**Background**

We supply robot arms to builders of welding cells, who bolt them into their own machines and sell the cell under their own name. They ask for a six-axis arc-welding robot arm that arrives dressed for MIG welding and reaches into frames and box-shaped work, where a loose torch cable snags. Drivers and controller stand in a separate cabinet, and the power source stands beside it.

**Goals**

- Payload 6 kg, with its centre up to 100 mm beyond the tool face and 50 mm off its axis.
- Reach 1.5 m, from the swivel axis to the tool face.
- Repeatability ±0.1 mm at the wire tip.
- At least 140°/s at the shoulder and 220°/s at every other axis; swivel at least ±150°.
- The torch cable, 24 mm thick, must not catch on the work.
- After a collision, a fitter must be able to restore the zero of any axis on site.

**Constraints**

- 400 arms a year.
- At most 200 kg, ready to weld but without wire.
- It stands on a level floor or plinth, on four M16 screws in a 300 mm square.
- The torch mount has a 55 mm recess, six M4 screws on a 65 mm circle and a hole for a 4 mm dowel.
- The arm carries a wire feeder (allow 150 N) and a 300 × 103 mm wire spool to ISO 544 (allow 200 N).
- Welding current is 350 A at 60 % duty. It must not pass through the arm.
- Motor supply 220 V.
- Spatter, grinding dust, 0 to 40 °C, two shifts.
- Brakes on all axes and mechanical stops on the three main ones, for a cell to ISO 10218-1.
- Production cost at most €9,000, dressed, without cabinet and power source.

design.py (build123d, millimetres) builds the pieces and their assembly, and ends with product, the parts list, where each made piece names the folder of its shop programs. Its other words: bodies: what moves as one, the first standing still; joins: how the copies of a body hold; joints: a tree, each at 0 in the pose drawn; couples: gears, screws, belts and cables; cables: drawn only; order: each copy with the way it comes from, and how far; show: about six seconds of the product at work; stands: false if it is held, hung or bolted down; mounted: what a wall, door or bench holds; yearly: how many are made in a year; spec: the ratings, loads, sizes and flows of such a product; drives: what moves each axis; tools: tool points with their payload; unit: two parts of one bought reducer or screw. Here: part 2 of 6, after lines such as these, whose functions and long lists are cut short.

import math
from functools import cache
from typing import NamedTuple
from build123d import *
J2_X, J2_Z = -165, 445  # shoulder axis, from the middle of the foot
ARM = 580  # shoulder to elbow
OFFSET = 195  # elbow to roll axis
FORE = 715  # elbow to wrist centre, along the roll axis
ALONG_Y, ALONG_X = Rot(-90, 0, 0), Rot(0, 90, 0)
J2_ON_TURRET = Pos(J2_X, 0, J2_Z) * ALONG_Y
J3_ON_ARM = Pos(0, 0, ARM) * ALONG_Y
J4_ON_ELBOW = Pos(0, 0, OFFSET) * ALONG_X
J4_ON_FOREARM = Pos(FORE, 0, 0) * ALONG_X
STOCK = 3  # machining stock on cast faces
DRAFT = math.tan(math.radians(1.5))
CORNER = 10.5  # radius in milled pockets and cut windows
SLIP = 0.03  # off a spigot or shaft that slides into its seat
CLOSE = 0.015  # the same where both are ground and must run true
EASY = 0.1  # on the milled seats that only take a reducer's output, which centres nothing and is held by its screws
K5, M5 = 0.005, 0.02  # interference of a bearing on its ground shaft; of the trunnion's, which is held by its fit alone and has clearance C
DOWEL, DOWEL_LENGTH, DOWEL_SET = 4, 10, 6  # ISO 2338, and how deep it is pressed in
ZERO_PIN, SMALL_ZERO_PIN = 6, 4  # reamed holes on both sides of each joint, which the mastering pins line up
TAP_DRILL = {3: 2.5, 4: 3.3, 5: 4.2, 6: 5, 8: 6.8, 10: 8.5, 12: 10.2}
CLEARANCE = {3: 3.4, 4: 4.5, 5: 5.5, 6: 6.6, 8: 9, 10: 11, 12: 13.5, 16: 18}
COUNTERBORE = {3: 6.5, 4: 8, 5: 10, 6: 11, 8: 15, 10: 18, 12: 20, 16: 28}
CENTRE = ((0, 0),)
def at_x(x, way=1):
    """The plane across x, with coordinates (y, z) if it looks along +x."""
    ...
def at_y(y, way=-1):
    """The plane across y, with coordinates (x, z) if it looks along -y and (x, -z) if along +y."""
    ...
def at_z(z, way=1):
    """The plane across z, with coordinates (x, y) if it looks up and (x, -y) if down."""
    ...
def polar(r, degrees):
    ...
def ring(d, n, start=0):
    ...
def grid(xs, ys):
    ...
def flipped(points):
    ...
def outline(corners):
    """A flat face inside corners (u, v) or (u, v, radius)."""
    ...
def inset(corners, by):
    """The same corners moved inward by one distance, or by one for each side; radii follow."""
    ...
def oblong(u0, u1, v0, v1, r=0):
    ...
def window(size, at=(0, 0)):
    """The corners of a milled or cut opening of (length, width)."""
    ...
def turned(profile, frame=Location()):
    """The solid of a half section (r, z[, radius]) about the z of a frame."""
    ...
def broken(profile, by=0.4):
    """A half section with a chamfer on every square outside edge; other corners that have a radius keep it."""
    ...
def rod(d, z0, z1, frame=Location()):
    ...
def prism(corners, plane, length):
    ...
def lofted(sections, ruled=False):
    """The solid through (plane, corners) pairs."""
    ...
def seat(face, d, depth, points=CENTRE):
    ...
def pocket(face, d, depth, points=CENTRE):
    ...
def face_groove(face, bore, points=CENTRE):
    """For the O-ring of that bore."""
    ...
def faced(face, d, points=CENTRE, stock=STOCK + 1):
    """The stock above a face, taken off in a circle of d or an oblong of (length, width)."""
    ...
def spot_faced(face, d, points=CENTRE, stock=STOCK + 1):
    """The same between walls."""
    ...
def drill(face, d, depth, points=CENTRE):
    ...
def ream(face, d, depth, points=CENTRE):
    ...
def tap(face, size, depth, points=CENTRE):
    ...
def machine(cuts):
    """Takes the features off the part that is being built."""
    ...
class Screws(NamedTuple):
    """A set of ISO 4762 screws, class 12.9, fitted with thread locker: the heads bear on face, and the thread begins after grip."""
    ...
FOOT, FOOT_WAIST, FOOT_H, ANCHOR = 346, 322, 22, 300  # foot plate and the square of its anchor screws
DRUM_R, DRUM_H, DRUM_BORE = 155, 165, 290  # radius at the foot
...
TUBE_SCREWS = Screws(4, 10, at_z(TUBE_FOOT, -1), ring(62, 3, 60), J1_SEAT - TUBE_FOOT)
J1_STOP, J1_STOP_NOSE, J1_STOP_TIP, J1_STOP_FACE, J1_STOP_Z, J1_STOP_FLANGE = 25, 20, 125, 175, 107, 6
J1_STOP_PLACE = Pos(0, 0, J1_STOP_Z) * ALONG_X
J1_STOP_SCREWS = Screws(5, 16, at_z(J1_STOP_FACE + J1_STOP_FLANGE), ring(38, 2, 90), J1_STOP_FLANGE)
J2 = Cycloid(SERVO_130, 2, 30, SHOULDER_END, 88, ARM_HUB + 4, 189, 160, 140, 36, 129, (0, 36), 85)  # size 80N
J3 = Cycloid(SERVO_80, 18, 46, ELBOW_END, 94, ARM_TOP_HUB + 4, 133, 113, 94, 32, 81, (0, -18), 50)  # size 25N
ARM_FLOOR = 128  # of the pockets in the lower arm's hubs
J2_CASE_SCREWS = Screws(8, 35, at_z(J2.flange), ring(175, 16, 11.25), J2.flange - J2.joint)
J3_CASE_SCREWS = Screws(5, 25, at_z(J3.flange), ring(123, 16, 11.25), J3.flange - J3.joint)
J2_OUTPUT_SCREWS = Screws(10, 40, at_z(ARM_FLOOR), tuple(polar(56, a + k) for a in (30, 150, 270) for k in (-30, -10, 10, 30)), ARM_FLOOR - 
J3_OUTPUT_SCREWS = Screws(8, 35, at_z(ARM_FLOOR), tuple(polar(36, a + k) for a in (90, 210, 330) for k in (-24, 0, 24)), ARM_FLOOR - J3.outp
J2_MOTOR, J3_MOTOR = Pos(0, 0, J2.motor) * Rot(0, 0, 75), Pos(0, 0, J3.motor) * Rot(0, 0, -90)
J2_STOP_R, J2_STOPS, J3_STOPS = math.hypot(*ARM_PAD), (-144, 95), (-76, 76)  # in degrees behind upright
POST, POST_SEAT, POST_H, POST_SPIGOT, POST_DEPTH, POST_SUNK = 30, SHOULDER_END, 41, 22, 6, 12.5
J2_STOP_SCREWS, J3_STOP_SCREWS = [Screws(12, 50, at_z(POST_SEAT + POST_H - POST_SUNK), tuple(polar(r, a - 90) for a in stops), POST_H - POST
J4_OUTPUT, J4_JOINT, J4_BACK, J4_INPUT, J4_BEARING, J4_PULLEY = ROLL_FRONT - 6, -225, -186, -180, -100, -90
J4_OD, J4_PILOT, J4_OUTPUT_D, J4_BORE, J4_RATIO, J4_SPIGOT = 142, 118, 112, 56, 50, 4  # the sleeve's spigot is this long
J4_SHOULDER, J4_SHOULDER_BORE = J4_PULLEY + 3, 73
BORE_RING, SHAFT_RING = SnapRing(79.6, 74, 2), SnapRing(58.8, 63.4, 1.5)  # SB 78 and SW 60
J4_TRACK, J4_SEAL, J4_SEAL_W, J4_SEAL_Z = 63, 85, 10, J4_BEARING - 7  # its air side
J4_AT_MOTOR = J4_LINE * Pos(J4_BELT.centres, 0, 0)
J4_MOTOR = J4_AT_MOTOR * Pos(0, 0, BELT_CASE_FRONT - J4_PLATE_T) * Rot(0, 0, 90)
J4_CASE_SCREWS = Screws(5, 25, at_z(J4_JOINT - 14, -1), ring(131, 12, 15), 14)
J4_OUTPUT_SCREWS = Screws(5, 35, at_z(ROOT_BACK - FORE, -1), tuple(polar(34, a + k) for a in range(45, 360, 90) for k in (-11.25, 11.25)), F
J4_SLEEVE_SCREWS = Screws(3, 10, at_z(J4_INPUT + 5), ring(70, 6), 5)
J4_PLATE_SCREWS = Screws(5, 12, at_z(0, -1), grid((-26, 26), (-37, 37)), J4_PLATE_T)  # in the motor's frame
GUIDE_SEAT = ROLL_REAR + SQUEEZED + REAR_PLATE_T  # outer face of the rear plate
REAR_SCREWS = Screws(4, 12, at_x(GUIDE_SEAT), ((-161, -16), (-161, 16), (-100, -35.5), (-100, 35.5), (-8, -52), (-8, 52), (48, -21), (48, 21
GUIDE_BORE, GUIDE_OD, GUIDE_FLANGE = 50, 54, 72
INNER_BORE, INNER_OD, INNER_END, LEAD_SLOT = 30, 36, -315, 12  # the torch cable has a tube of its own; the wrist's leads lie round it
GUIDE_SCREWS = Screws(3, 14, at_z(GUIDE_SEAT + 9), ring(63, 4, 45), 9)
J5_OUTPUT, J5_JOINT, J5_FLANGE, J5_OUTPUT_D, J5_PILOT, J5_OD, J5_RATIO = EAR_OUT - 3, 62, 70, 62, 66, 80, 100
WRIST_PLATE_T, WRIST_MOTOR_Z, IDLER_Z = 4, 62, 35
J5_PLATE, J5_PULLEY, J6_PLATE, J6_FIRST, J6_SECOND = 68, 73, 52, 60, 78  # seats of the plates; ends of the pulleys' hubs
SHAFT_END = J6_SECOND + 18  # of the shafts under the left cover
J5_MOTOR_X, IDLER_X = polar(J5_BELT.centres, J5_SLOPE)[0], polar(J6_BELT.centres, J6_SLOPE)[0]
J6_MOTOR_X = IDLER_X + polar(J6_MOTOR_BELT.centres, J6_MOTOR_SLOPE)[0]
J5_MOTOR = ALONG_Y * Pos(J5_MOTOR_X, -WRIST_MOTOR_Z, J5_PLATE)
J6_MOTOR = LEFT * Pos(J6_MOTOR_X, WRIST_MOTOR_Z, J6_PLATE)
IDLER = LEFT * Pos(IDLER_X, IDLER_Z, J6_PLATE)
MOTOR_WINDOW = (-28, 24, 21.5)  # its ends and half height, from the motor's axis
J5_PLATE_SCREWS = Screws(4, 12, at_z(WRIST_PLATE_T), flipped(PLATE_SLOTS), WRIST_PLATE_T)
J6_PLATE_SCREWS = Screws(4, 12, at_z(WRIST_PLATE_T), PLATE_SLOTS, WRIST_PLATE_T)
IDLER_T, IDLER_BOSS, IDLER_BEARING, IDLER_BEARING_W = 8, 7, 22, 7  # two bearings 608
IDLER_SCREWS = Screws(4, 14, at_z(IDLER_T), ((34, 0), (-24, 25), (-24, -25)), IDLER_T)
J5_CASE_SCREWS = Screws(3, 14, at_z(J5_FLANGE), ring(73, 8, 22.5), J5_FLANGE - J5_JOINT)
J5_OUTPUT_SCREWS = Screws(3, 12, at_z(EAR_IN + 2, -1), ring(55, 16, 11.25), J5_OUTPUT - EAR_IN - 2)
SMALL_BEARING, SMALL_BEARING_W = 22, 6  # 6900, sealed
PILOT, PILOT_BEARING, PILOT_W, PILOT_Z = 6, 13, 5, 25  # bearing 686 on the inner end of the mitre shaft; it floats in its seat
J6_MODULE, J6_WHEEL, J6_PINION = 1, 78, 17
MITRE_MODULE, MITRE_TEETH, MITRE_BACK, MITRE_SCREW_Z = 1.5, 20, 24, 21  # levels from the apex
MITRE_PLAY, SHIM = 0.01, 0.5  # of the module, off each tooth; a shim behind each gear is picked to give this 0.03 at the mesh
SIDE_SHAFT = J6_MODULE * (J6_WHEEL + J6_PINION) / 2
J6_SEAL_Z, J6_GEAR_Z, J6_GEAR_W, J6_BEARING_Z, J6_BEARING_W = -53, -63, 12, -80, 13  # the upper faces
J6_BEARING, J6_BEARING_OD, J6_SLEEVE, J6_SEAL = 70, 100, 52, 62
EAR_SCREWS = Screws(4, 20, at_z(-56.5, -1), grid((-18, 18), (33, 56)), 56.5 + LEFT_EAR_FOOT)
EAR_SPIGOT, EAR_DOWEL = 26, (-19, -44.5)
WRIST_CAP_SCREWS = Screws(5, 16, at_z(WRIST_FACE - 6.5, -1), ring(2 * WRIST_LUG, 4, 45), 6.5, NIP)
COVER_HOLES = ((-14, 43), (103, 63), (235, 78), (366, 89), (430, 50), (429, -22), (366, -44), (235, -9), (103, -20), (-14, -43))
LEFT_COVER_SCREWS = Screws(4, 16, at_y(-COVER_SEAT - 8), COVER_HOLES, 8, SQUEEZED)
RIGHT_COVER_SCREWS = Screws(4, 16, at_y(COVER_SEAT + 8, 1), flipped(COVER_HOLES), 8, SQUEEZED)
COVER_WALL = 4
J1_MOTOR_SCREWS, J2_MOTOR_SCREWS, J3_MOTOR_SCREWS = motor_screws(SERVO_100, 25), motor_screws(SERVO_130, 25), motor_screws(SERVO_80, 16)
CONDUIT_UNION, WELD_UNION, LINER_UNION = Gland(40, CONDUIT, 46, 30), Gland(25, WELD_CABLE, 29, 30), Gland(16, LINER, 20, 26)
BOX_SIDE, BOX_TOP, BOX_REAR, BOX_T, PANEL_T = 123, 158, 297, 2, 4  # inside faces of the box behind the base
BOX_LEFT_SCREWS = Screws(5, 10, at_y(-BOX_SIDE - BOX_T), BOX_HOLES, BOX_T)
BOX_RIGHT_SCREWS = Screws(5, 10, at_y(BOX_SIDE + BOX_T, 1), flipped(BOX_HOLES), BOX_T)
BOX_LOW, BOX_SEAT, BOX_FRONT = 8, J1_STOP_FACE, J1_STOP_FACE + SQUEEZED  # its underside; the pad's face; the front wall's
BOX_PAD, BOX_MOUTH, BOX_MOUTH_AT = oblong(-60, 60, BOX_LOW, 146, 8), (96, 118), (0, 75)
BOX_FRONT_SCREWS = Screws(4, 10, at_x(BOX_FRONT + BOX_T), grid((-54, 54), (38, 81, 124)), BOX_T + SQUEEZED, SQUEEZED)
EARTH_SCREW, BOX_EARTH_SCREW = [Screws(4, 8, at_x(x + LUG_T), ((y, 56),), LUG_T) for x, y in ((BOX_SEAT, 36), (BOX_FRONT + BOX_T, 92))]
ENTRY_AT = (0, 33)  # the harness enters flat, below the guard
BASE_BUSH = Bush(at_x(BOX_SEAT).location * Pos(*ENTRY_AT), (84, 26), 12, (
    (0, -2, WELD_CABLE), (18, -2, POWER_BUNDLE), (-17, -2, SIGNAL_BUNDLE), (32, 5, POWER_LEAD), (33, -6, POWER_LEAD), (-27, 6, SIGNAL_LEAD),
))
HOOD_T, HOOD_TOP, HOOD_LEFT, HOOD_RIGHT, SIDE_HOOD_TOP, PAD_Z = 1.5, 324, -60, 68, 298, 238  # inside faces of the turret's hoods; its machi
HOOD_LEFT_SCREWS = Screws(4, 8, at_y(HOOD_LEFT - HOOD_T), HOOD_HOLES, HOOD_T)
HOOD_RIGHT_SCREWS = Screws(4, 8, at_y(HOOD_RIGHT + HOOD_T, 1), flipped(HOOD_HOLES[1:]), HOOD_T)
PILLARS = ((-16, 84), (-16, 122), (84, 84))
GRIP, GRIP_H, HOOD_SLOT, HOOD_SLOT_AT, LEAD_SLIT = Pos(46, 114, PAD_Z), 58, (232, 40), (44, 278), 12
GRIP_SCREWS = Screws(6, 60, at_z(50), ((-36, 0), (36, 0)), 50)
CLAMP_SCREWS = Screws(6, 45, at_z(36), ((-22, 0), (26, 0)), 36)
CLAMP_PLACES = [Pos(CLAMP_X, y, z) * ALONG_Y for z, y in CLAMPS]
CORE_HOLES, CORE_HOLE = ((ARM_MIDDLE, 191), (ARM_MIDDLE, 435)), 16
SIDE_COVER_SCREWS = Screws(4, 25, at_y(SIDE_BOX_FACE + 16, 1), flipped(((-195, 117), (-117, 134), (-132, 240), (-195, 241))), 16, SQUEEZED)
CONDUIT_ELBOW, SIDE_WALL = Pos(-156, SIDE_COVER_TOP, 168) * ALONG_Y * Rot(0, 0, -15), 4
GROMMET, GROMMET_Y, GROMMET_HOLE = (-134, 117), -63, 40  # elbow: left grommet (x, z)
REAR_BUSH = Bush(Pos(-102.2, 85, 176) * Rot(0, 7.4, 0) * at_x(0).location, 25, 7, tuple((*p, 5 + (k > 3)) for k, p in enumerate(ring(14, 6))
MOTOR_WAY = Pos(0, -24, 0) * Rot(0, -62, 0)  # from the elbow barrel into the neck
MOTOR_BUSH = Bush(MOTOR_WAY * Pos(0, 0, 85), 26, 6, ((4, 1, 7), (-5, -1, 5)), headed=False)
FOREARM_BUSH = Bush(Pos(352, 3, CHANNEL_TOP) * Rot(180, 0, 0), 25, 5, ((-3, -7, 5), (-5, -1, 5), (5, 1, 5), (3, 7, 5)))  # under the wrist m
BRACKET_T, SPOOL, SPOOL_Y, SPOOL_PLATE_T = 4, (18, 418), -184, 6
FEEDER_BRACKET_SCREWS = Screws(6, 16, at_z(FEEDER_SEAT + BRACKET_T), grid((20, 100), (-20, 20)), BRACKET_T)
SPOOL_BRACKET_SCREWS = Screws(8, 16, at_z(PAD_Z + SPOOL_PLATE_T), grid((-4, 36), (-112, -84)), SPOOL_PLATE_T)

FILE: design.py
SPOOL_SCREWS = Screws(8, 20, at_z(-SPOOL_PLATE_T, -1), ring(60, 3, 90), SPOOL_PLATE_T + BRACKET_T)
SPOOL_TAPS = SPOOL_SCREWS.tapped(12)
GUIDE_SLOPE, GUIDE_REACH, GUIDE_OUT = 28, 232, 64  # arm of the wire liner
GUIDE_TURN = 33  # its tip is turned down onto the tangent of a half-full spool; full and empty, the wire runs 7 degrees off that line
ZERO_SCREW = Screws(4, 10, at_z(ZERO_Z + 4), ((0, ZERO_Y),), 4)
ZERO_FRAME = Pos(J2_X, 0, J2_Z) * Rot(0, ZERO_LUG, 0)
# The zero pin holes. One pin goes through both links at the swivel (at 0), the shoulder (upright) and the elbow (square);
# a gauge with two pins bridges the roll (at 0), the bend (90 down) and the twist (at 0, on the tool flange's dowel).
J1_ZERO, J2_ZERO, J3_ZERO = 150, polar(107, 90 - ZERO_LUG + 4), 73  # height on the right of the drum; (x, z) from the shoulder; below the elbow
# grease ports and the hole for the roll pulley's key, each with its z out of the metal
J1_NIPPLE = Pos(-8, 48, J1_MOTOR_Z + STOCK)
J1_DRAIN, DRAIN_Z, DRAIN, DRAIN_SEAL = (-23, 56), FOOT_H, 12, 12  # the old grease leaves through the carrier and a drilling in the base: (x, y), its level, its plug, its O-ring
DRAIN_PORT, DRAIN_DEPTH = Pos(J1_DRAIN[0], FOOT_WAIST / 2, DRAIN_Z) * ALONG_Y, FOOT_WAIST / 2 - J1_DRAIN[1] + 5
J2_NIPPLE = J2_ON_TURRET * Rot(0, 0, -62) * Pos(SHOULDER_R - 0.4, 0, 26) * ALONG_X
J3_NIPPLE = ALONG_Y * Rot(0, 0, 112) * Pos(ELBOW_R - 0.8, 0, 38) * ALONG_X
J4_NIPPLE = J4_ON_ELBOW * Rot(0, 0, 145) * Pos(ROLL_R, 0, J4_INPUT) * ALONG_X
J4_VENT = J4_ON_ELBOW * Rot(0, 0, 180) * Pos(67, 0, -138) * Rot(0, 90 - math.degrees(math.atan2(ROLL_R - 56, 40)), 0)  # square to the barrel's cone
J6_PORT = Pos(WRIST_R - 0.6, 0, J6_GEAR_Z - 7) * ALONG_X
MITRE_PORT = Pos(WRIST_BLOCK_W, -40, 15) * ALONG_X
J4_KEY_HOLE = J4_ON_ELBOW * Rot(0, 0, 180) * Pos(58, 0, J4_PULLEY + SET_SCREW_Z) * ALONG_X


def port(place, depth, thread=8, size=6):
    """A tapped port and its drilling."""
    return [drill(Plane(place), TAP_DRILL[size], depth), tap(Plane(place), size, thread)]


# ---------------------------------------------------------------- cast links
FOOT_PINS = grid((-ANCHOR / 2, ANCHOR / 2), (-112, 112))  # dowel and jacking holes
PILLAR_D, FOOT_RELIEF = 16, (110, 44)  # pillars of the guard; reliefs under the sides of the foot
BASE_CUTS = {
    "jig": [drill(at_z(FOOT_H), 8, FOOT_H + STOCK, FOOT_PINS)],
    "under": [
        faced(at_z(0, -1), (FOOT + 30, FOOT + 30)), pocket(at_z(0, -1), FOOT_RELIEF, 7, grid((0,), (-FOOT / 2, FOOT / 2))),
        J1_CARRIER_SCREWS.sunk(18), J1_CARRIER_SCREWS.through(), drill(at_z(0, -1), CLEARANCE[16], FOOT_H, ANCHOR_SCREWS.points),
    ],
    "top": [
        spot_faced(at_z(GUARD_Z), 172), seat(at_z(GUARD_Z), J1_CARRIER + EASY, GUARD_Z - J1_SEAT), spot_faced(at_z(GUARD_Z), PILLAR_D + 4, GUARD_SCREWS.points),
        drill(at_z(J1_SEAT), 8, J1_SEAT - DRAIN_Z, (J1_DRAIN,)), face_groove(at_z(J1_SEAT), DRAIN_SEAL, (J1_DRAIN,)),
    ],
    "pad": [faced(at_x(BOX_SEAT), (130, 142), ((0, 77),))],
    "sides": [
        BOX_LEFT_SCREWS.tapped(), BOX_RIGHT_SCREWS.tapped(), BOX_FRONT_SCREWS.tapped(), EARTH_SCREW.tapped(), GUARD_SCREWS.tapped(), ream(at_y(DRUM_R, 1), ZERO_PIN, 11, ((0, -J1_ZERO),)),
        ream(at_z(J1_STOP_FACE), J1_STOP, J1_STOP_FACE - DRUM_BORE / 2 + 2).on(J1_STOP_PLACE), J1_STOP_SCREWS.on(J1_STOP_PLACE).tapped(),
        *port(DRAIN_PORT, DRAIN_DEPTH, 14, DRAIN),
    ],
}


@cache
def base_room():
    """Inside the drum, with the tunnel and the slot by which the harness leaves."""
    top = GUARD_Z + STOCK
    with BuildPart() as room:
        add(turned([(0, TUNNEL_FLOOR), (37, TUNNEL_FLOOR, 4), (37, top), (83, top), (85, 12, 5), (DRUM_BORE / 2, 12, 6), (DRUM_BORE / 2, DRUM_H + 30), (0, DRUM_H + 30)]))
        add(prism([(0, TUNNEL_FLOOR), (96, TUNNEL_FLOOR, 30), (132, 15), (132, top + 1), (0, top + 1)], at_y(TUNNEL), 2 * TUNNEL))
        add(prism(window(BASE_BUSH.hole, ENTRY_AT), at_x(134), BOX_SEAT + 10 - 134))
        add([turned([(0, 10), (PILLAR_D / 2 + 1, 10), (PILLAR_D / 2, top), (0, top)], Pos(*p)) for p in GUARD_SCREWS.points], mode=Mode.SUBTRACT)
        add(prism(oblong(J1_DRAIN[0] - 11, J1_DRAIN[0] + 11, 0, DRAIN_Z + 11, 5), at_y(70), -80), mode=Mode.SUBTRACT)  # rib round the drain
    return room.part


@cache
def base_casting():
    reach, drain = BOX_SEAT + STOCK - 120, oblong(J1_DRAIN[0] - 13, J1_DRAIN[0] + 13, 140, FOOT_WAIST / 2 - 0.5, 4)
    with BuildPart() as base:
        add(base_skin())
        add([prism(oblong(70, 122, *sorted((side * 96, side * BOX_SIDE)), 4), at_z(FOOT_H - 2), 130) for side in (-1, 1)])  # ribs for the box
        add(prism(BOX_PAD, at_x(120), reach) - prism(oblong(-BOX_MOUTH[0] / 2, BOX_MOUTH[0] / 2, 64, 134, 8), at_x(120), reach))  # its pad
        add(prism(oblong(-27, 27, J1_STOP_Z - 19, J1_STOP_Z + 36, 8), at_x(120), reach))  # boss of the stop
        add(lofted([(at_z(10), drain), (at_z(DRAIN_Z + 13), inset(drain, 0.7))], ruled=True))
        add([turned([(0, -STOCK - 1), (9.5, -STOCK - 1), (8, 5, 2), (0, 5)], Pos(*p)) for p in FOOT_PINS], mode=Mode.SUBTRACT)  # reliefs under the dowel holes
    return base.part


def make_base():
    with BuildPart() as base:
        add(base_casting())
        add(base_room(), mode=Mode.SUBTRACT)
        machine(sum(BASE_CUTS.values(), []))
        add(turned([(0, -DRAIN_DEPTH), (TAP_DRILL[DRAIN] / 2, -DRAIN_DEPTH), (0, -DRAIN_DEPTH - 0.3 * TAP_DRILL[DRAIN])], DRAIN_PORT), mode=Mode.SUBTRACT)  # the drill's point
    return base.part


def post_seats(screws, depth=None):
    return [seat(at_z(POST_SEAT), POST_SPIGOT, POST_DEPTH + 0.5, screws.points), screws.tapped(depth)]


J2_WALL, J3_WALL = 23, 34  # reducer's side of the walls that the motors are screwed to; a motor's seat goes through, and is cut from that side
RIM_HOLES = grid((16,), (4 - RIM_R, RIM_R - 4))  # through the pads on the rim, for the fixture's studs
TURRET_CUTS = {
    "under": [
        faced(at_z(J1_JOINT, -1), 232), seat(at_z(J1_JOINT, -1), J1_PILOT, J1_TOP + 2 - J1_JOINT),
        seat(at_z(J1_BEARING_Z, -1), SLEEVE_BEARING, J1_SEAL_Z - J1_BEARING_Z),
        seat(at_z(J1_SEAL_Z, -1), TUBE_SEAL, 8), pocket(at_z(J1_SEAL_Z + 8, -1), TUBE + 2, 12), J1_CASE_SCREWS.tapped(),
    ],
    "ports": [*port(J1_NIPPLE, 32), drill(at_z(RIM_Z, -1), CLEARANCE[6], 22, RIM_HOLES)],
    "top": [spot_faced(at_z(J1_MOTOR_Z), (103, 103), ((J1_MOTOR_X, 0),)), seat(at_z(J1_MOTOR_Z), SERVO_100.pilot, 6, ((J1_MOTOR_X, 0),))],
    "left": [
        *[cut.on(J2_ON_TURRET) for cut in (spot_faced(at_z(J2.motor, -1), 172), J2_MOTOR_SCREWS.on(J2_MOTOR).tapped())],
        pocket(at_y(-127), (100, 24), 59, ((17, PAD_Z + 12),)),
    ],
    "motor seat": [seat(at_z(J2.motor, -1), J2.servo.pilot, J2_WALL + 2 - J2.motor).on(J2_ON_TURRET)],
    "right": [
        *[cut.on(J2_ON_TURRET) for cut in (faced(at_z(J2.joint), 276), seat(at_z(J2.joint), J2.pilot, J2.joint - J2.back + 1), J2_CASE_SCREWS.tapped(), *post_seats(J2_STOP_SCREWS, 22))],
        pocket(at_y(131, 1), (144, 24), 55, ((34, -PAD_Z - 12),)), ream(at_y(J2.joint, 1), ZERO_PIN, 26, ((J2_X + J2_ZERO[0], -J2_Z - J2_ZERO[1]),)),
    ],
    "sides": [
        J1_MOTOR_SCREWS.on(J1_MOTOR).tapped(), SPOOL_BRACKET_SCREWS.tapped(12), tap(at_z(PAD_Z), 6, 12, PILLARS), HOOD_LEFT_SCREWS.tapped(9), HOOD_RIGHT_SCREWS.tapped(10),
        *[tap(at_y(side * (RIM_R + 3), side), 6, 10, grid((2, 30), (-side * (RIM_Z + 10),))) for side in (-1, 1)], ZERO_SCREW.on(ZERO_FRAME).tapped(), *port(J2_NIPPLE, 24),
        GRIP_SCREWS.on(GRIP).tapped(), ream(at_y(POT_R, 1), ZERO_PIN, 8, ((0, -J1_ZERO),)),
    ],
}


@cache
def turret_casting():
    with BuildPart() as turret:
        add(turret_skin())
        add(turned([(0, J1_JOINT - STOCK), (113, J1_JOINT - STOCK), (113, 116, 6), (POT_R, 132, 8), (POT_R, RIM_Z + 4), (0, RIM_Z + 4)]))  # pot that hangs in the drum
        add(prism(oblong(1 - POT_R, -108, -8, 8, 3), at_z(J1_STOP_Z - 13), 40))  # lug that meets the base's stop
        add([prism(oblong(8, 118, 222, 255, 5), at_y(y), 12) for y in (HOOD_LEFT + 12, HOOD_RIGHT)])  # ribs for the hood
        for y, x0, x1 in ((-126, -18, 52), (130, -24, 92)):  # pads for the spool bracket and the side hood
            add(lofted([(at_y(y * 0.42), oblong(x0 - 2, x1 + 2, 212, PAD_Z + STOCK + 0.8, 3)), (at_y(y), oblong(x0, x1, 214, PAD_Z + STOCK - 0.6, 3))]))
        for side in (-1, 1):  # pads on the rim, for the dogs of a shortened swivel range
            add(lofted([(at_y(side * 140), oblong(-14, 46, RIM_Z + 1, RIM_Z + 21, 4)), (at_y(side * (RIM_R + 3)), oblong(-12, 44, RIM_Z + 2, RIM_Z + 18, 4))]))
        for a in J2_STOPS:  # lugs for the shoulder's stops
            add(prism([(88, -24), (J2_STOP_R + 19, -18, 16), (J2_STOP_R + 19, 18, 16), (88, 24)], at_z(44), J2.joint + STOCK - 44.5).moved(J2_ON_TURRET * Rot(0, 0, a - 90)))
    return turret.part


@cache
def turret_rooms():
    """The pot with the neck above it, the gear room under it, and the two rooms of the shoulder barrel."""
    top = J1_MOTOR_Z + STOCK
    with BuildPart() as pot:
        add(turned([(0, top), (67, top, 4), (68, 121, 4), (108, 121, 8), (134, 138, 8), (134, DECK_Z - 12, 14), (0, DECK_Z - 6)]))
        add(prism(oblong(J1_MOTOR_X - 52, J1_MOTOR_X + 66, -51, 51, 10), at_z(110), top - 110.5), mode=Mode.SUBTRACT)
        add(prism([(-112, 190), (-112, 266, 20), (-138, 320, 10), (-96, 358, 10), (-76, 350, 10), (-54, 316, 4), (30, 316), (30, 190)], at_y(58), 105))
        add(prism(oblong(22, 128, -53, 57, 10), at_z(top + 0.5), 150))
    with BuildPart() as gears:
        add(turned([(0, 60), (J1_PILOT / 2 - STOCK, 60), (J1_PILOT / 2 - STOCK, J1_TOP + 2), (60, J1_TOP + 2, 3), (60, J1_BEARING_Z, 3), (21, J1_BEARING_Z), (21, top + 1), (0, top + 1)]))
        add(rod(62, J1_TOP, top + 1, Pos(J1_MOTOR_X, 0, 0)))
    r, eye = J2.pilot / 2 - STOCK, J2.servo.pilot / 2 - STOCK
    shoulder = turned([(0, -90), (91, -90), (91, J2.motor - STOCK, 4), (eye, J2.motor - STOCK), (eye, J2_WALL), (r, J2_WALL, 3), (r, 105), (0, 105)], J2_ON_TURRET)
    return pot.part, gears.part, shoulder


def make_turret():
    with BuildPart() as turret:
        add(turret_casting())
        for room in turret_rooms():
            add(room, mode=Mode.SUBTRACT)
        machine(sum(TURRET_CUTS.values(), []))
    return turret.part


ARM_WALL = 7
ARM_POCKETS = [[(-67, -67, 66), (67, -67, 66), (67, 20, 120), (56, 118, 14), (-20, 118, 14), (-67, 36, 60)], [(52, ARM + 52, 51), (-52, ARM + 52, 51), (-52, ARM - 24, 50), (-14, ARM - 112, 12), (50, ARM - 112, 12), (52, ARM - 40, 200)]]
ARM_VENTS = [(frame * Pos(*unit.vent, ARM_FLOOR), unit) for frame, unit in ((ALONG_Y, J2), (J3_ON_ARM, J3))]
ARM_DRAINS = ((-26, 80), (52, 66), (-14, ARM - 68), (40, ARM - 58))
ARM_RIBS, RIB_T = [(x, 70, 1) for x in (-6, 14, 34)] + [(x, ARM - 56, -1) for x in (10, 26)], 6  # in the pockets: x, z of the toe, and the way they rise
LOWER_ARM_CUTS = {
    "drains": [drill(at_y(ARM_FACE), 8, ARM_FLOOR + STOCK - ARM_FACE, ARM_DRAINS)],
    "inner": [
        faced(at_y(ARM_HUB), 166), faced(at_y(ARM_TOP_HUB), 130, ((0, ARM),)), faced(at_y(PAD_FACE), 54, tuple(pad[:2] for pad in ARM_PADS)),
        seat(at_y(ARM_HUB), J2.output_d + EASY, J2.output - ARM_HUB), seat(at_y(ARM_TOP_HUB), J3.output_d + EASY, J3.output - ARM_TOP_HUB, ((0, ARM),)),
        face_groove(at_y(J2.output), J2.seal), face_groove(at_y(J3.output), J3.seal, ((0, ARM),)),
    ],
    "outer": [
        spot_faced(at_y(ARM_FLOOR, 1), 130), spot_faced(at_y(ARM_FLOOR, 1), 100, ((0, -ARM),)), pocket(at_y(ARM_FLOOR, 1), 52, 3), pocket(at_y(ARM_FLOOR, 1), 24, 3, ((0, -ARM),)),
        *[faced(at_z(0), (84, 40)).on(place) for place in CLAMP_PLACES],
    ],
    "holes": [
        drill(at_y(J2.output), CLEARANCE[10], ARM_FLOOR + STOCK - J2.output, flipped(J2_OUTPUT_SCREWS.points)),
        drill(at_y(J3.output), CLEARANCE[8], ARM_FLOOR + STOCK - J3.output, tuple((x, ARM - y) for x, y in J3_OUTPUT_SCREWS.points)),
        drill(at_y(ARM_FACE), CORE_HOLE, ARM_WALL + 1, CORE_HOLES),
        ream(at_y(PAD_FACE), ZERO_PIN, 12, (J2_ZERO,)), ream(at_y(ARM_FACE), ZERO_PIN, ARM_FLOOR + STOCK + 1 - ARM_FACE, ((0, ARM - J3_ZERO),)),
        *[cut for place, unit in ARM_VENTS for cut in port(place, ARM_FLOOR - unit.output)],
        *[cut.on(place) for place in CLAMP_PLACES for cut in (drill(Plane.XY, TAP_DRILL[CLAMP_SCREWS.size], 28, CLAMP_SCREWS.points), CLAMP_SCREWS.tapped())],
    ],
}


@cache
def lower_arm_casting():
    with BuildPart() as arm:
        add(lower_arm_skin())
        for place in CLAMP_PLACES:
            add(lofted([(at_z(-30), oblong(-33, 37, -14, 14, 6)), (at_z(STOCK), oblong(-31, 35, -11, 11, 5))]).moved(place))
    return arm.part


@cache
def lower_arm_room():
    """The hollow of the shaft, open into the pocket at each end."""
    with BuildPart() as room:
        add(lofted([(at_z(z), inset(arm_section(*row), ARM_WALL)) for z, *row in ARM_ROWS[1:-1]]) & prism(oblong(-200, 200, 0, 300), at_z(92), ARM - 92 - 80))
        add([prism(corners, at_y(215), 215 - ARM_FLOOR - STOCK) for corners in ARM_POCKETS])
        for x, z, way in ARM_RIBS:
            add(prism([(ARM_FACE, z), (ARM_FLOOR + STOCK + 1, z), (ARM_FLOOR + 22, z + way * 44, 5), (ARM_FACE, z + way * 60)], at_x(x - RIB_T / 2), RIB_T), mode=Mode.SUBTRACT)
    return room.part


def make_lower_arm():
    with BuildPart() as arm:
        add(lower_arm_casting())
        add(lower_arm_room(), mode=Mode.SUBTRACT)
        machine(sum(LOWER_ARM_CUTS.values(), []))
    return arm.part


AT_ROLL_AXIS, LUG_FOOT, J4_SEAL_MOUTH = Pos(0, 0, OFFSET), 34, J4_SEAL_Z - J4_SEAL_W - 1

ELBOW_CUTS = {
    "right": [
        *[cut.on(ALONG_Y) for cut in (faced(at_z(J3.joint), 170), seat(at_z(J3.joint), J3.pilot, J3.joint - J3.back + 1), J3_CASE_SCREWS.tapped(), ream(at_z(J3.joint), ZERO_PIN, 12, ((0, J3_ZERO),)))],
        *[cut.on(ALONG_Y) for cut in (spot_faced(at_z(POST_SEAT), POST + 10, J3_STOP_SCREWS.points, J3.joint - POST_SEAT), *post_seats(J3_STOP_SCREWS))],
        faced(at_y(SIDE_BOX_FACE, 1), (124, 162), ((-152, -179),)), SIDE_COVER_SCREWS.tapped(),
    ],
    "left": [
        *[cut.on(ALONG_Y) for cut in (spot_faced(at_z(J3.motor, -1), 112), J3_MOTOR_SCREWS.on(J3_MOTOR).tapped())],
        spot_faced(at_y(GROMMET_Y), 54, (GROMMET,), 12), pocket(at_y(GROMMET_Y), GROMMET_HOLE, 20, (GROMMET,)), pocket(at_y(-169), (24, 104), 99, ((BELT_CASE_FRONT - 12, OFFSET),)),
    ],
    "motor seat": [seat(at_z(J3.motor, -1), J3.servo.pilot, J3_WALL + 2 - J3.motor).on(ALONG_Y)],
    "front": [cut.on(J4_ON_ELBOW) for cut in (faced(at_z(ROLL_FRONT, -1), 164), pocket(at_z(ROLL_FRONT, -1), J4_OD + 1, J4_JOINT - ROLL_FRONT), seat(at_z(J4_JOINT, -1), J4_PILOT, J4_BACK + 1 - J4_JOINT), J4_CASE_SCREWS.tapped())],
    "sleeve": [cut.on(J4_ON_ELBOW) for cut in (
        spot_faced(at_z(J4_SEAL_MOUTH, -1), J4_SEAL + 3, CENTRE, STOCK + 4), seat(at_z(J4_SEAL_MOUTH, -1), J4_SEAL, J4_SEAL_Z - J4_SEAL_MOUTH), seat(at_z(J4_SEAL_Z, -1), SLEEVE_BEARING, J4_PULLEY - J4_SEAL_Z),
    )],
    "ring groove": [pocket(at_z(J4_BEARING - BORE_RING.width, -1), BORE_RING.groove, BORE_RING.width).on(J4_ON_ELBOW)],
    "rear": [
        faced(at_x(ROLL_REAR), (250, 124), ((-55, OFFSET),)), *[cut.on(J4_ON_ELBOW) for cut in (spot_faced(at_z(J4_SHOULDER), 88), pocket(at_z(J4_SHOULDER), J4_SHOULDER_BORE, 4))],
        REAR_SCREWS.on(AT_ROLL_AXIS).tapped(),
    ],
    "top": [spot_faced(at_z(FEEDER_SEAT), (172, 124), ((51, 4),)), pocket(at_z(FEEDER_SEAT), (52, 132), 3, ((60, 4),)), FEEDER_BRACKET_SCREWS.tapped(17)],
    "plate": [J4_PLATE_SCREWS.on(J4_ON_ELBOW * J4_MOTOR).tapped(8)],
    "sides": [
        drill(Plane(REAR_BUSH.place).offset(1), REAR_BUSH.hole, 12), *port(J3_NIPPLE, 25), *port(J4_NIPPLE, 36), *port(J4_VENT, 29), *port(J4_KEY_HOLE, 23, 7),
        ream(at_z(OFFSET + ROOT_R), SMALL_ZERO_PIN, 8, ((ROLL_FRONT + 10, 0),)),
    ],
}


@cache
def elbow_rooms():
    """The neck with the box on its right, the roll barrel with the belt case, and the elbow barrel."""
    with BuildPart() as neck:
        add(prism(inset(SIDE_BOX, 6), at_y(SIDE_BOX_FACE + 30), SIDE_BOX_FACE + 30 - 24))
        add([rod(15, 0, 150, Pos(x, 0, -z) * ALONG_Y) for x, z in SIDE_COVER_SCREWS.points], mode=Mode.SUBTRACT)
        add(turned([(0, -260), (74, -260), (74, -205), (66, -198), (66, -178), (52, -172), (52, -90), (0, -90)], J4_ON_ELBOW), mode=Mode.SUBTRACT)
        add(prism([(-100, 40, 6), (-70, 56, 6), (-92, 92, 20), (-104, 129, 6), (-186, 129, 6), (-140, 90, 30)], at_y(52), 96))
        add(rod(MOTOR_BUSH.hole, 55, 105, MOTOR_WAY))
    end, eye = J4_SEAL_MOUTH - STOCK, J4_SHOULDER_BORE / 2 - STOCK
    with BuildPart() as roll:
        add(prism(BELT_ROOM, at_x(BELT_FLOOR), 50).moved(AT_ROLL_AXIS))
        add(rod(84, BELT_FLOOR, J4_SHOULDER + STOCK, J4_ON_ELBOW), mode=Mode.SUBTRACT)  # boss of the bearing's shoulder
        add(turned([(0, -280), (56, -280), (56, -183, 3), (45, -178, 3), (45, end, 3), (eye, end), (eye, -80), (0, -80)], J4_ON_ELBOW))
        add(rod(48, BELT_CASE_FRONT - 10, -80, J4_ON_ELBOW * J4_AT_MOTOR))  # for the roll motor's pulley
    r, eye = J3.pilot / 2 - STOCK, J3.servo.pilot / 2 - STOCK
    barrel = turned([(0, -80), (69, -80), (69, J3.motor - STOCK, 4), (eye, J3.motor - STOCK), (eye, J3_WALL), (r, J3_WALL, 3), (r, 110), (0, 110)], ALONG_Y)
    return neck.part, roll.part, barrel


@cache
def elbow_casting():
    with BuildPart() as elbow:
        add(elbow_skin())
        for a in J3_STOPS:  # lugs for the elbow's stops
            lug = [(60, -22), (ELBOW_STOP_R + 18, -18, 17), (ELBOW_STOP_R + 18, 18, 17), (60, 22)]
            add(prism(lug, at_z(LUG_FOOT), POST_SEAT + STOCK - LUG_FOOT).moved(ALONG_Y * Rot(0, 0, a - 90)))
        add(turned([(0, 0), (10, 0), (8, J3.joint + STOCK), (0, J3.joint + STOCK)], ALONG_Y * Pos(0, J3_ZERO)))  # for the zero pin hole
        for side in (-1, 1):  # flats on the mouth of the roll barrel, for the vise's jaws and the zero gauge
            add(prism(oblong(ROLL_FRONT - 10, ROLL_FRONT + 19, -40, 40), at_z(OFFSET + side * ROOT_R, side), 6), mode=Mode.SUBTRACT)
    return elbow.part


def make_elbow_housing():
    with BuildPart() as elbow:
        add(elbow_casting())
        for room in elbow_rooms():
            add(room, mode=Mode.SUBTRACT)
        machine(sum(ELBOW_CUTS.values(), []))
    return elbow.part


ELBOW_COVER_CUTS = {
    "rim": [faced(at_y(SIDE_COVER_RIM), (130, 170), ((-152, 179),))],
    "outside": [
        SIDE_COVER_SCREWS.sunk(SIDE_COVER_TOP - SIDE_BOX_FACE - SIDE_COVER_SCREWS.grip), SIDE_COVER_SCREWS.through(),
        pocket(Plane(CONDUIT_ELBOW), CONDUIT_UNION.thread + 0.5, SIDE_WALL + 1),
    ],
}


def wall_bosses(corners, holes, r, rim, top, spread):
    """Drafted screw bosses in a cover between two levels of y, each run into the nearest wall."""
    bosses, wall, (run, flare) = [], outline(corners).outer_wire(), polar(1, spread)

    def section(w):
        return [(-w / flare, 0, w), *[(18, side * (18 * flare + w) / run) for side in (-1, 1)]]

    for hole in holes:
        way = wall.closest_points(Vertex(*hole, 0))[0] - Vector(*hole)
        place = Pos(*hole) * Rot(0, 0, math.degrees(math.atan2(way.Y, way.X)))
        bosses.append(lofted([(Plane(at_y(y).location * place), section(w)) for y, w in ((rim, r), (top, r + abs(top - rim) * DRAFT))], ruled=True))
    return bosses


@cache
def elbow_cover_room():
    with BuildPart() as room:
        add(side_cover_skin(SIDE_WALL))
        add(wall_bosses(SIDE_BOX, flipped(SIDE_COVER_SCREWS.points), 6.5, SIDE_BOX_FACE - 14, SIDE_COVER_TOP, 45), mode=Mode.SUBTRACT)
    return room.part


def make_elbow_cover():
    with BuildPart() as cover:
        add(side_cover_skin())
        add(elbow_cover_room(), mode=Mode.SUBTRACT)
        machine(sum(ELBOW_COVER_CUTS.values(), []))
    return cover.part


ROOT_SCREWS = J4_OUTPUT_SCREWS.on(J4_ON_FOREARM)
PLATE_BOSSES = [J5_PLATE_SCREWS.on(J5_MOTOR), J6_PLATE_SCREWS.on(J6_MOTOR), IDLER_SCREWS.on(IDLER)]
BEAM_FACE = (530, 200), ((193, 24),)  # the patch that a cover's seat lies in


def motor_window(plate):
    """Milled through the web under a wrist motor's plate, in the motor's frame."""
    front, rear, half = MOTOR_WINDOW
    return pocket(at_z(CHANNEL + 8 - plate), (rear - front, 2 * half), 10, (((front + rear) / 2, 0),))


FIXTURE_HOLE, FIXTURE_HOLES = 8, ((100, 40), (279, 55), (423, 72))  # fitted bolts in them hold the casting for both sides; the first is plugged afterwards
WEB = 5  # between a pocket and the fork
FOREARM_CUTS = {
    "fixture": [ream(at_y(-LEFT_CHEEK - WEB), FIXTURE_HOLE, WEB + 1, FIXTURE_HOLES[:1]), ream(at_y(RIGHT_CHEEK + WEB, 1), FIXTURE_HOLE, WEB + 1, flipped(FIXTURE_HOLES[:1])), ream(at_y(-CHANNEL - WEB), FIXTURE_HOLE, 2 * (CHANNEL + WEB) + 1, FIXTURE_HOLES[1:])],
    "right": [
        faced(at_y(COVER_SEAT, 1), BEAM_FACE[0], flipped(BEAM_FACE[1])), RIGHT_COVER_SCREWS.tapped(),
        *[cut.on(ALONG_Y) for cut in (pocket(at_z(COVER_SEAT), J5_OD + 1, COVER_SEAT - J5_JOINT), J5_CASE_SCREWS.tapped())],
        spot_faced(at_z(0), 18, J5_PLATE_SCREWS.points).on(J5_MOTOR), PLATE_BOSSES[0].tapped(), motor_window(J5_PLATE).on(J5_MOTOR),
    ],
    "left": [
        faced(at_y(-COVER_SEAT), *BEAM_FACE), LEFT_COVER_SCREWS.tapped(9),
        seat(at_y(-COVER_SEAT), SLEEVE_BEARING, COVER_SEAT - LEFT_CHEEK + 1), motor_window(J6_PLATE).on(J6_MOTOR),
        spot_faced(at_z(0), 18, J6_PLATE_SCREWS.points).on(J6_MOTOR), spot_faced(at_z(0), 18, IDLER_SCREWS.points).on(IDLER), PLATE_BOSSES[1].tapped(9), PLATE_BOSSES[2].tapped(8),
        spot_faced(at_z(-IDLER_BOSS - 2), (42, 34), ((-2, 0),), 6).on(IDLER),
    ],
    "root": [
        faced(at_x(ROOT_FACE), 160), seat(at_x(ROOT_FACE), J4_OUTPUT_D + EASY, ROOT_FACE - FORE - J4_OUTPUT), pocket(at_x(FORE + J4_OUTPUT), GUIDE_OD + 0.4, ROOT_SCREWS.grip + 1),
        drill(at_x(FORE + J4_OUTPUT), CLEARANCE[5], ROOT_SCREWS.grip + STOCK, ROOT_SCREWS.points),
    ],
    "bend seat": [seat(at_z(J5_JOINT), J5_PILOT, J5_JOINT - RIGHT_HUB + 1).on(ALONG_Y)],
    "root's back": [pocket(at_x(ROOT_BACK), 78, 6)],
    "jig": [
        drill(Plane(FOREARM_BUSH.place), FOREARM_BUSH.hole, FOREARM_BUSH.wall + 1),
        ream(at_z(ROOT_R), SMALL_ZERO_PIN, 8, ((ROOT_FACE - 10, 0),)), ream(at_z(HUB_FLAT), SMALL_ZERO_PIN, 9, ((0, RIGHT_HUB + 9),)),
    ],
}


@cache
def forearm_room():
    """The pockets under both covers, and the motor box that joins them."""
    with BuildPart() as room:
        add(prism(inset(BEAM, WEB + 1), at_y(110), 220))
        add(prism(fork(WEB)[:3] + [(460, -CHANNEL - WEB), (460, CHANNEL + WEB)] + fork(WEB)[5:], at_z(-110), 230), mode=Mode.SUBTRACT)
        add([rod(13, -120, 120, Pos(x, 0, z) * ALONG_Y) for x, z in COVER_HOLES], mode=Mode.SUBTRACT)
        add(rod(SLEEVE_BEARING + 18, -120, -LEFT_CHEEK, ALONG_Y), mode=Mode.SUBTRACT)  # boss of the trunnion's bearing
        add([rod(12, -40, STOCK - 1 - screws.grip, place) for screws in PLATE_BOSSES for place in screws.places], mode=Mode.SUBTRACT)
        add(prism([(BRIDGE + 9, CHANNEL_TOP + WEB, 5), (430, CHANNEL_TOP + WEB, 5), (430, 95, 5), (BRIDGE + 9, 82, 5)], at_y(CHANNEL - 1), 2 * CHANNEL - 2))
        for x, side in ((J5_MOTOR_X, 1), (J6_MOTOR_X, -1)):  # each motor's window, with stock on the side of its plate
            opening = oblong(x + MOTOR_WINDOW[0], x + MOTOR_WINDOW[1], WRIST_MOTOR_Z - MOTOR_WINDOW[2], WRIST_MOTOR_Z + MOTOR_WINDOW[2], CORNER)
            add([prism(inset(opening, 2), at_y(0), -side * 50), prism(opening, at_y(0), side * 50)])
        add(prism(oblong(J5_MOTOR_X, J6_MOTOR_X, CHANNEL_TOP + WEB + 1, WRIST_MOTOR_Z + 14, 3), at_y(49), 20))
    return room.part


@cache
def forearm_bores():
    """Cored holes that are bored out later."""
    return [rod(J5_PILOT - 2 * STOCK, RIGHT_HUB - 2, 70, ALONG_Y), rod(SLEEVE_BEARING - 2 * STOCK, -90, -LEFT_CHEEK + 2, ALONG_Y), rod(GUIDE_OD - 4, ROOT_BACK - 8, ROOT_FACE + 25, ALONG_X)]


def make_forearm():
    with BuildPart() as forearm:
        add(forearm_skin())
        for room in (forearm_channel(), forearm_room(), *forearm_bores()):
            add(room, mode=Mode.SUBTRACT)
        machine(sum(FOREARM_CUTS.values(), []))
    return forearm.part


def cover_cuts(side):
    screws, roof = RIGHT_COVER_SCREWS if side > 0 else LEFT_COVER_SCREWS, at_y(-SHAFT_END - 1.5, 1)
    reliefs = [spot_faced(roof, 60), spot_faced(roof, (36, 26), ((IDLER_X - 2, -IDLER_Z),))]  # milled over the pulleys that run close under the left cover
    return {
        "rim": [faced(at_y(side * COVER_RIM, -side), BEAM_FACE[0], BEAM_FACE[1] if side > 0 else flipped(BEAM_FACE[1])), *(reliefs if side < 0 else [])],
        "outside": [screws.sunk(COVER_TOP - COVER_SEAT - screws.grip), screws.through()],
    }


@cache
def cover_room(side):
    with BuildPart() as room:
        add(cover_skin(side, COVER_WALL))
        add(wall_bosses(BEAM, COVER_HOLES, 6, side * (COVER_SEAT - 12), side * COVER_TOP, 8), mode=Mode.SUBTRACT)
    return room.part


def forearm_cover(side):
    with BuildPart() as cover:
        add(cover_skin(side))
        add(cover_room(side), mode=Mode.SUBTRACT)
        machine(sum(cover_cuts(side).values(), []))
    return cover.part


def make_left_cover():
    return forearm_cover(-1)


def make_right_cover():
    return forearm_cover(1)


SIDE = ((0, -SIDE_SHAFT),)
GEAR_ROOM, BLOCK_FACE = J6_GEAR_Z + 2, WRIST_BLOCK - ZERO_PLATE_T  # ceiling of the ring gear's room; the block's milled side
WRIST_CUTS = {
    "under": [
        faced(at_z(WRIST_FACE, -1), (150, 150)), seat(at_z(WRIST_FACE, -1), J6_BEARING_OD, J6_BEARING_Z - WRIST_FACE), pocket(at_z(J6_BEARING_Z, -1), 89, GEAR_ROOM - J6_BEARING_Z),
        seat(at_z(GEAR_ROOM, -1), J6_SEAL, J6_SEAL_Z - GEAR_ROOM), pocket(at_z(J6_SEAL_Z, -1), J6_SLEEVE + 2, 11), WRIST_CAP_SCREWS.tapped(),
        EAR_SCREWS.sunk(EAR_SCREWS.face.origin.Z - WRIST_FACE), drill(EAR_SCREWS.face, CLEARANCE[4], EAR_SCREWS.grip + STOCK, EAR_SCREWS.points),
    ],
    "top": [
        spot_faced(at_z(LEFT_EAR_FOOT), (72, 60), ((0, -SIDE_SHAFT),)), seat(at_z(LEFT_EAR_FOOT), EAR_SPIGOT, LEFT_EAR_FOOT - GEAR_ROOM, SIDE),
        pocket(at_z(GEAR_ROOM), 21, J6_GEAR_W + 4, SIDE), ream(at_z(LEFT_EAR_FOOT), DOWEL, DOWEL_SET, (EAR_DOWEL,)),
    ],
    "left": [faced(at_y(-BLOCK_FACE), (64, 70), ((0, -74),)), pocket(at_y(EAR_IN), 66, 2)],
    "right": [seat(at_y(EAR_OUT, 1), J5_OUTPUT_D, EAR_OUT - J5_OUTPUT), drill(at_y(J5_OUTPUT, 1), CLEARANCE[3], J5_OUTPUT_SCREWS.grip, J5_OUTPUT_SCREWS.points)],
    "jig": [*port(J6_PORT, 12), ream(at_z(EAR_R), SMALL_ZERO_PIN, 8, ((0, (EAR_IN + EAR_OUT) / 2),))],
}


@cache
def wrist_room():
    """The bore of the ring as it is cored."""
    return turned([(0, WRIST_FACE - 25), (47, WRIST_FACE - 25), (47, J6_BEARING_Z - STOCK), (41, J6_BEARING_Z - STOCK), (41, J6_GEAR_Z - 1), (21, J6_GEAR_Z - 1), (21, -44), (0, -44)])


def make_wrist_housing():
    with BuildPart() as wrist:
        add(wrist_skin())
        add(wrist_room(), mode=Mode.SUBTRACT)
        machine(sum(WRIST_CUTS.values(), []))
    return wrist.part


# ---------------------------------------------------------------- turned pieces and gears
ROOT = 0.6  # radius at the shoulders of tempered pieces


def half_tooth(teeth, r, thinned):
    """Half the angle of an involute tooth of 20 degrees and module 1, at radius r."""
    alpha = math.radians(20)
    roll = math.acos(min(teeth / 2 * math.cos(alpha) / r, 1))
    return (math.pi / 2 - thinned) / teeth + math.tan(alpha) - alpha - math.tan(roll) + roll


def gear_outline(module, teeth):
    """One tooth points along +x."""
    pitch = module * teeth / 2
    base, root, tip = pitch * math.cos(math.radians(20)), pitch - 1.25 * module, pitch + module

    def half(r):
        return math.degrees(half_tooth(teeth, r / module, BACKLASH))

    foot, step, edges = max(base, root), 360 / teeth, []
    flank = [foot + (tip - foot) * k / 5 for k in range(6)]
    for a in (step * k for k in range(teeth)):
        for side in (-1, 1):
            edges.append(Edge.make_spline([Vector(*polar(r, a + side * half(r))) for r in flank]))
            if foot > root:
                edges.append(Edge.make_line(polar(root, a + side * half(foot)), polar(foot, a + side * half(foot))))
        edges.append(Edge.make_three_point_arc(polar(tip, a - half(tip)), polar(tip, a), polar(tip, a + half(tip))))
        edges.append(Edge.make_three_point_arc(polar(root, a + half(foot)), polar(root, a + step / 2), polar(root, a + step - half(foot))))
    return Face(Wire(edges))


class Teeth(NamedTuple):
    module: int
    count: int
    low: float
    high: float

    @property
    def tip(self):
        return self.module * (self.count / 2 + 1)


def hob(teeth):
    """Takes the gaps off the blank that is being built."""
    gaps = Face(Wire.make_circle(teeth.tip + 1)) - gear_outline(teeth.module, teeth.count)
    add(Solid.extrude(at_z(teeth.low) * gaps, (0, 0, teeth.high - teeth.low)), mode=Mode.SUBTRACT)


def flat(d, z0, z1, side=1):
    """The flat for a set screw on a shaft of d, toward +x or -x."""
    return pocket(at_x(side * (d / 2 + 1), side), (28, z1 - z0), 1 + FLAT, ((0, (z0 + z1) / 2),))


STOP_POST = broken([
    (CLEARANCE[12] / 2, -POST_DEPTH), ((POST_SPIGOT - SLIP) / 2, -POST_DEPTH), ((POST_SPIGOT - SLIP) / 2, 0), (POST / 2, 0), (POST / 2, POST_H),
    (COUNTERBORE[12] / 2, POST_H), (COUNTERBORE[12] / 2, POST_H - POST_SUNK), (CLEARANCE[12] / 2, POST_H - POST_SUNK),
])


def make_stop_post():
    with BuildPart() as post:
        add(turned(STOP_POST))
    return post.part


SWIVEL_STOP = broken([
    (0, J1_STOP_TIP), (J1_STOP_NOSE / 2, J1_STOP_TIP), (J1_STOP_NOSE / 2, DRUM_BORE / 2, ROOT), ((J1_STOP - SLIP) / 2, DRUM_BORE / 2), ((J1_STOP - SLIP) / 2, J1_STOP_FACE),
    (24, J1_STOP_FACE), (24, J1_STOP_FACE + J1_STOP_FLANGE), (0, J1_STOP_FACE + J1_STOP_FLANGE),
])
SWIVEL_STOP_CUTS = [J1_STOP_SCREWS.through()]


def make_swivel_stop():
    with BuildPart() as stop:
        add(turned(SWIVEL_STOP))
        machine(SWIVEL_STOP_CUTS)
    return stop.part


# Steel, which keeps the seal's track tight warm and cold; both mouths are flared, so that the twisting harness bends into them.
CABLE_TUBE = broken([
    (TUBE_BORE / 2, J1_SEAT + 3), (TUBE_BORE / 2 + 0.6, J1_SEAT - 0.5), (TUBE_BORE / 2 + 2, TUBE_FOOT + 1.2), (TUBE_BORE / 2 + 4.5, TUBE_FOOT), (TUBE_FLANGE / 2, TUBE_FOOT), (TUBE_FLANGE / 2, J1_SEAT),
    ((TUBE - 0.1) / 2, J1_SEAT), ((TUBE - 0.1) / 2, TRACK_Z - 1), (TRACK_BORE / 2 + 0.04, TRACK_Z), (TRACK_BORE / 2 + 0.04, TUBE_TOP - 1), (TUBE_BORE / 2 + 1.8, TUBE_TOP),
    (TUBE_BORE / 2 + 1.3, TUBE_TOP), (TUBE_BORE / 2 + 0.4, TUBE_TOP - 2), (TUBE_BORE / 2, TUBE_TOP - 6),
], 0.1)
CABLE_TUBE_CUTS = [TUBE_SCREWS.through()]


def make_cable_tube():
    with BuildPart() as tube:
        add(turned(CABLE_TUBE))
        machine(CABLE_TUBE_CUTS)
    return tube.part


CENTRE_TEETH = Teeth(J1_MODULE, J1_WHEEL, J1_GEAR_Z, J1_GEAR_Z + J1_GEAR_W)
CENTRE_GEAR = broken([(SLEEVE / 2, J1_GEAR_Z), (CENTRE_TEETH.tip, J1_GEAR_Z), (CENTRE_TEETH.tip, CENTRE_TEETH.high), (32.2, CENTRE_TEETH.high, ROOT), (32.2, J1_BEARING_Z), (SLEEVE / 2, J1_BEARING_Z)])
CENTRE_GEAR_CUTS = [J1_GEAR_SCREWS.sunk(J1_GEAR_W - J1_GEAR_SCREWS.grip), J1_GEAR_SCREWS.through()]


def make_centre_gear():
    with BuildPart() as gear:
        add(turned(CENTRE_GEAR))
        hob(CENTRE_TEETH)
        machine(CENTRE_GEAR_CUTS)
    return gear.part


COLLAR = SERVO_100.nose + 1  # shoulder of the large motors' shafts
PINION_TEETH = Teeth(J1_MODULE, J1_PINION, J1_MOTOR_Z - CENTRE_TEETH.high - 1, J1_MOTOR_Z - J1_GEAR_Z + 1)  # in the motor's frame
SWIVEL_PINION = broken([(SERVO_100.shaft / 2, COLLAR), (18, COLLAR), (18, PINION_TEETH.low, ROOT), (PINION_TEETH.tip, PINION_TEETH.low), (PINION_TEETH.tip, PINION_TEETH.high), (13, PINION_TEETH.high), (13, SERVO_100.reach, ROOT), (SERVO_100.shaft / 2, SERVO_100.reach)])


def make_swivel_pinion():
    with BuildPart() as pinion:
        add(turned(SWIVEL_PINION))
        hob(PINION_TEETH)
        add(KEY.way(SERVO_100.shaft, COLLAR, SERVO_100.reach), mode=Mode.SUBTRACT)
    return pinion.part


SLEEVE_GROOVE = J4_PULLEY + PULLEY_END
SLEEVE_END = J4_PULLEY + 22
ROLL_SLEEVE = broken([  # a cone leads the seal's lip onto its track
    (J4_BORE / 2, J4_INPUT - J4_SPIGOT), ((SLEEVE - CLOSE) / 2, J4_INPUT - J4_SPIGOT), ((SLEEVE - CLOSE) / 2, J4_INPUT), (38, J4_INPUT), (38, J4_INPUT + 5), (J4_TRACK / 2, J4_INPUT + 5, ROOT), (J4_TRACK / 2, J4_BEARING - 2), (J4_TRACK / 2 - 0.5, J4_BEARING),
    ((SLEEVE + K5) / 2, J4_BEARING), ((SLEEVE + K5) / 2, J4_PULLEY - 1), ((SLEEVE - SLIP) / 2, J4_PULLEY), ((SLEEVE - SLIP) / 2, SLEEVE_END), (J4_BORE / 2, SLEEVE_END),
])
ROLL_SLEEVE_CUTS = {"holes": [J4_SLEEVE_SCREWS.through()], "flat": [flat(SLEEVE, J4_PULLEY + 0.2, J4_PULLEY + 6.2, -1)], "key": [SMALL_KEY.seat(SLEEVE, J4_PULLEY + PULLEY_KEY_Z)]}


def make_roll_sleeve():
    with BuildPart() as sleeve:
        add(turned(ROLL_SLEEVE))
        add(make_ring(SHAFT_RING.groove, J4_TRACK, SHAFT_RING.width).moved(Pos(0, 0, SLEEVE_GROOVE)), mode=Mode.SUBTRACT)
        machine(sum(ROLL_SLEEVE_CUTS.values(), []))
    return sleeve.part


GUIDE_END = J4_OUTPUT - 6  # it rests in the root of the forearm, clear of the fast sleeve
GUIDE_TUBE = broken([(GUIDE_BORE / 2, GUIDE_END), (GUIDE_OD / 2, GUIDE_END), (GUIDE_OD / 2, GUIDE_SEAT), (GUIDE_FLANGE / 2, GUIDE_SEAT), (GUIDE_FLANGE / 2, GUIDE_SEAT + 5), (GUIDE_BORE / 2, GUIDE_SEAT + 5)], 0.6)
GUIDE_TUBE_CUTS = [drill(at_z(GUIDE_SEAT + 5), CLEARANCE[3], 5, GUIDE_SCREWS.points)]


def make_guide_tube():
    with BuildPart() as tube:
        add(turned(GUIDE_TUBE))
        machine(GUIDE_TUBE_CUTS)
    return tube.part


INNER_FACE = GUIDE_SCREWS.face.origin.Z

INNER_TUBE = broken([
    (INNER_BORE / 2, INNER_END), (INNER_OD / 2, INNER_END), (INNER_OD / 2, GUIDE_SEAT - 7), ((GUIDE_BORE - 0.1) / 2, GUIDE_SEAT - 7), ((GUIDE_BORE - 0.1) / 2, GUIDE_SEAT + 5),
    (GUIDE_FLANGE / 2, GUIDE_SEAT + 5), (GUIDE_FLANGE / 2, INNER_FACE), (INNER_BORE / 2, INNER_FACE),
], 0.8)
INNER_TUBE_CUTS = [  # one slot for the power leads and one for the encoders'
    pocket(at_z(INNER_FACE), (30, LEAD_SLOT), 17, ((-INNER_OD / 2 - 15.2, 0),)), pocket(at_z(INNER_FACE), (LEAD_SLOT, 30), 17, ((0, INNER_OD / 2 + 15.2),)),
    drill(at_z(INNER_FACE), CLEARANCE[3], 4, GUIDE_SCREWS.points),
]


def make_torch_cable_tube():
    with BuildPart() as tube:
        add(turned(INNER_TUBE))
        machine(INNER_TUBE_CUTS)
    return tube.part


JOURNAL, GEAR_JOURNAL, RACE = (SHAFT + K5) / 2, (GEAR_SHAFT + K5) / 2, 2.5  # radii of the shafts; a shoulder for a bearing's inner ring is this much wider than its shaft
MITRE_TOE = 10.5  # where the 10 mm part of each shaft ends, from the apex of the mitre gears
IDLER_FOOT = J6_PLATE - IDLER_BOSS
IDLER_SHAFT = broken([(0, IDLER_FOOT - 1.2), ((SHAFT + RACE) / 2, IDLER_FOOT - 1.2), ((SHAFT + RACE) / 2, IDLER_FOOT), (JOURNAL, IDLER_FOOT), (JOURNAL, SHAFT_END), (0, SHAFT_END)], 0.3)
IDLER_SHAFT_CUTS = {"flats": [flat(SHAFT, z + 0.2, z + 6.2) for z in (J6_FIRST, J6_SECOND)], "keys": [SMALL_KEY.seat(2 * JOURNAL, z + PULLEY_KEY_Z, -1) for z in (J6_FIRST, J6_SECOND)]}
MITRE_SHAFT = broken([(0, PILOT_Z), ((PILOT + K5) / 2, PILOT_Z), ((PILOT + K5) / 2, SIDE_SHAFT + MITRE_TOE), (GEAR_JOURNAL, SIDE_SHAFT + MITRE_TOE), (GEAR_JOURNAL, SHAFT_END), (0, SHAFT_END)], 0.3)
MITRE_SHAFT_CUTS = {
    "flats": [flat(GEAR_SHAFT, z, z + 6) for z in (SIDE_SHAFT + MITRE_SCREW_Z - 3.2, J6_SECOND + 0.2)],
    "keys": [MITRE_KEY.seat(2 * GEAR_JOURNAL, SIDE_SHAFT + MITRE_KEY_Z, -1), LONG_KEY.seat(2 * GEAR_JOURNAL, J6_SECOND + PULLEY_KEY_Z, -1)],
}


def make_idler_shaft():
    with BuildPart() as shaft:
        add(turned(IDLER_SHAFT))
        machine(sum(IDLER_SHAFT_CUTS.values(), []))
    return shaft.part


def make_mitre_shaft():
    with BuildPart() as shaft:
        add(turned(MITRE_SHAFT))
        machine(sum(MITRE_SHAFT_CUTS.values(), []))
    return shaft.part


SIDE_TEETH = Teeth(J6_MODULE, J6_PINION, J6_GEAR_Z - J6_GEAR_W - 1, J6_GEAR_Z + 1)
PINION_BEARINGS = (-MITRE_BACK - SHIM, -54)  # upper faces of the shaft's two bearings
SIDE_COLLAR, SIDE_RACE = PINION_BEARINGS[1] - SMALL_BEARING_W, (GEAR_SHAFT + RACE) / 2
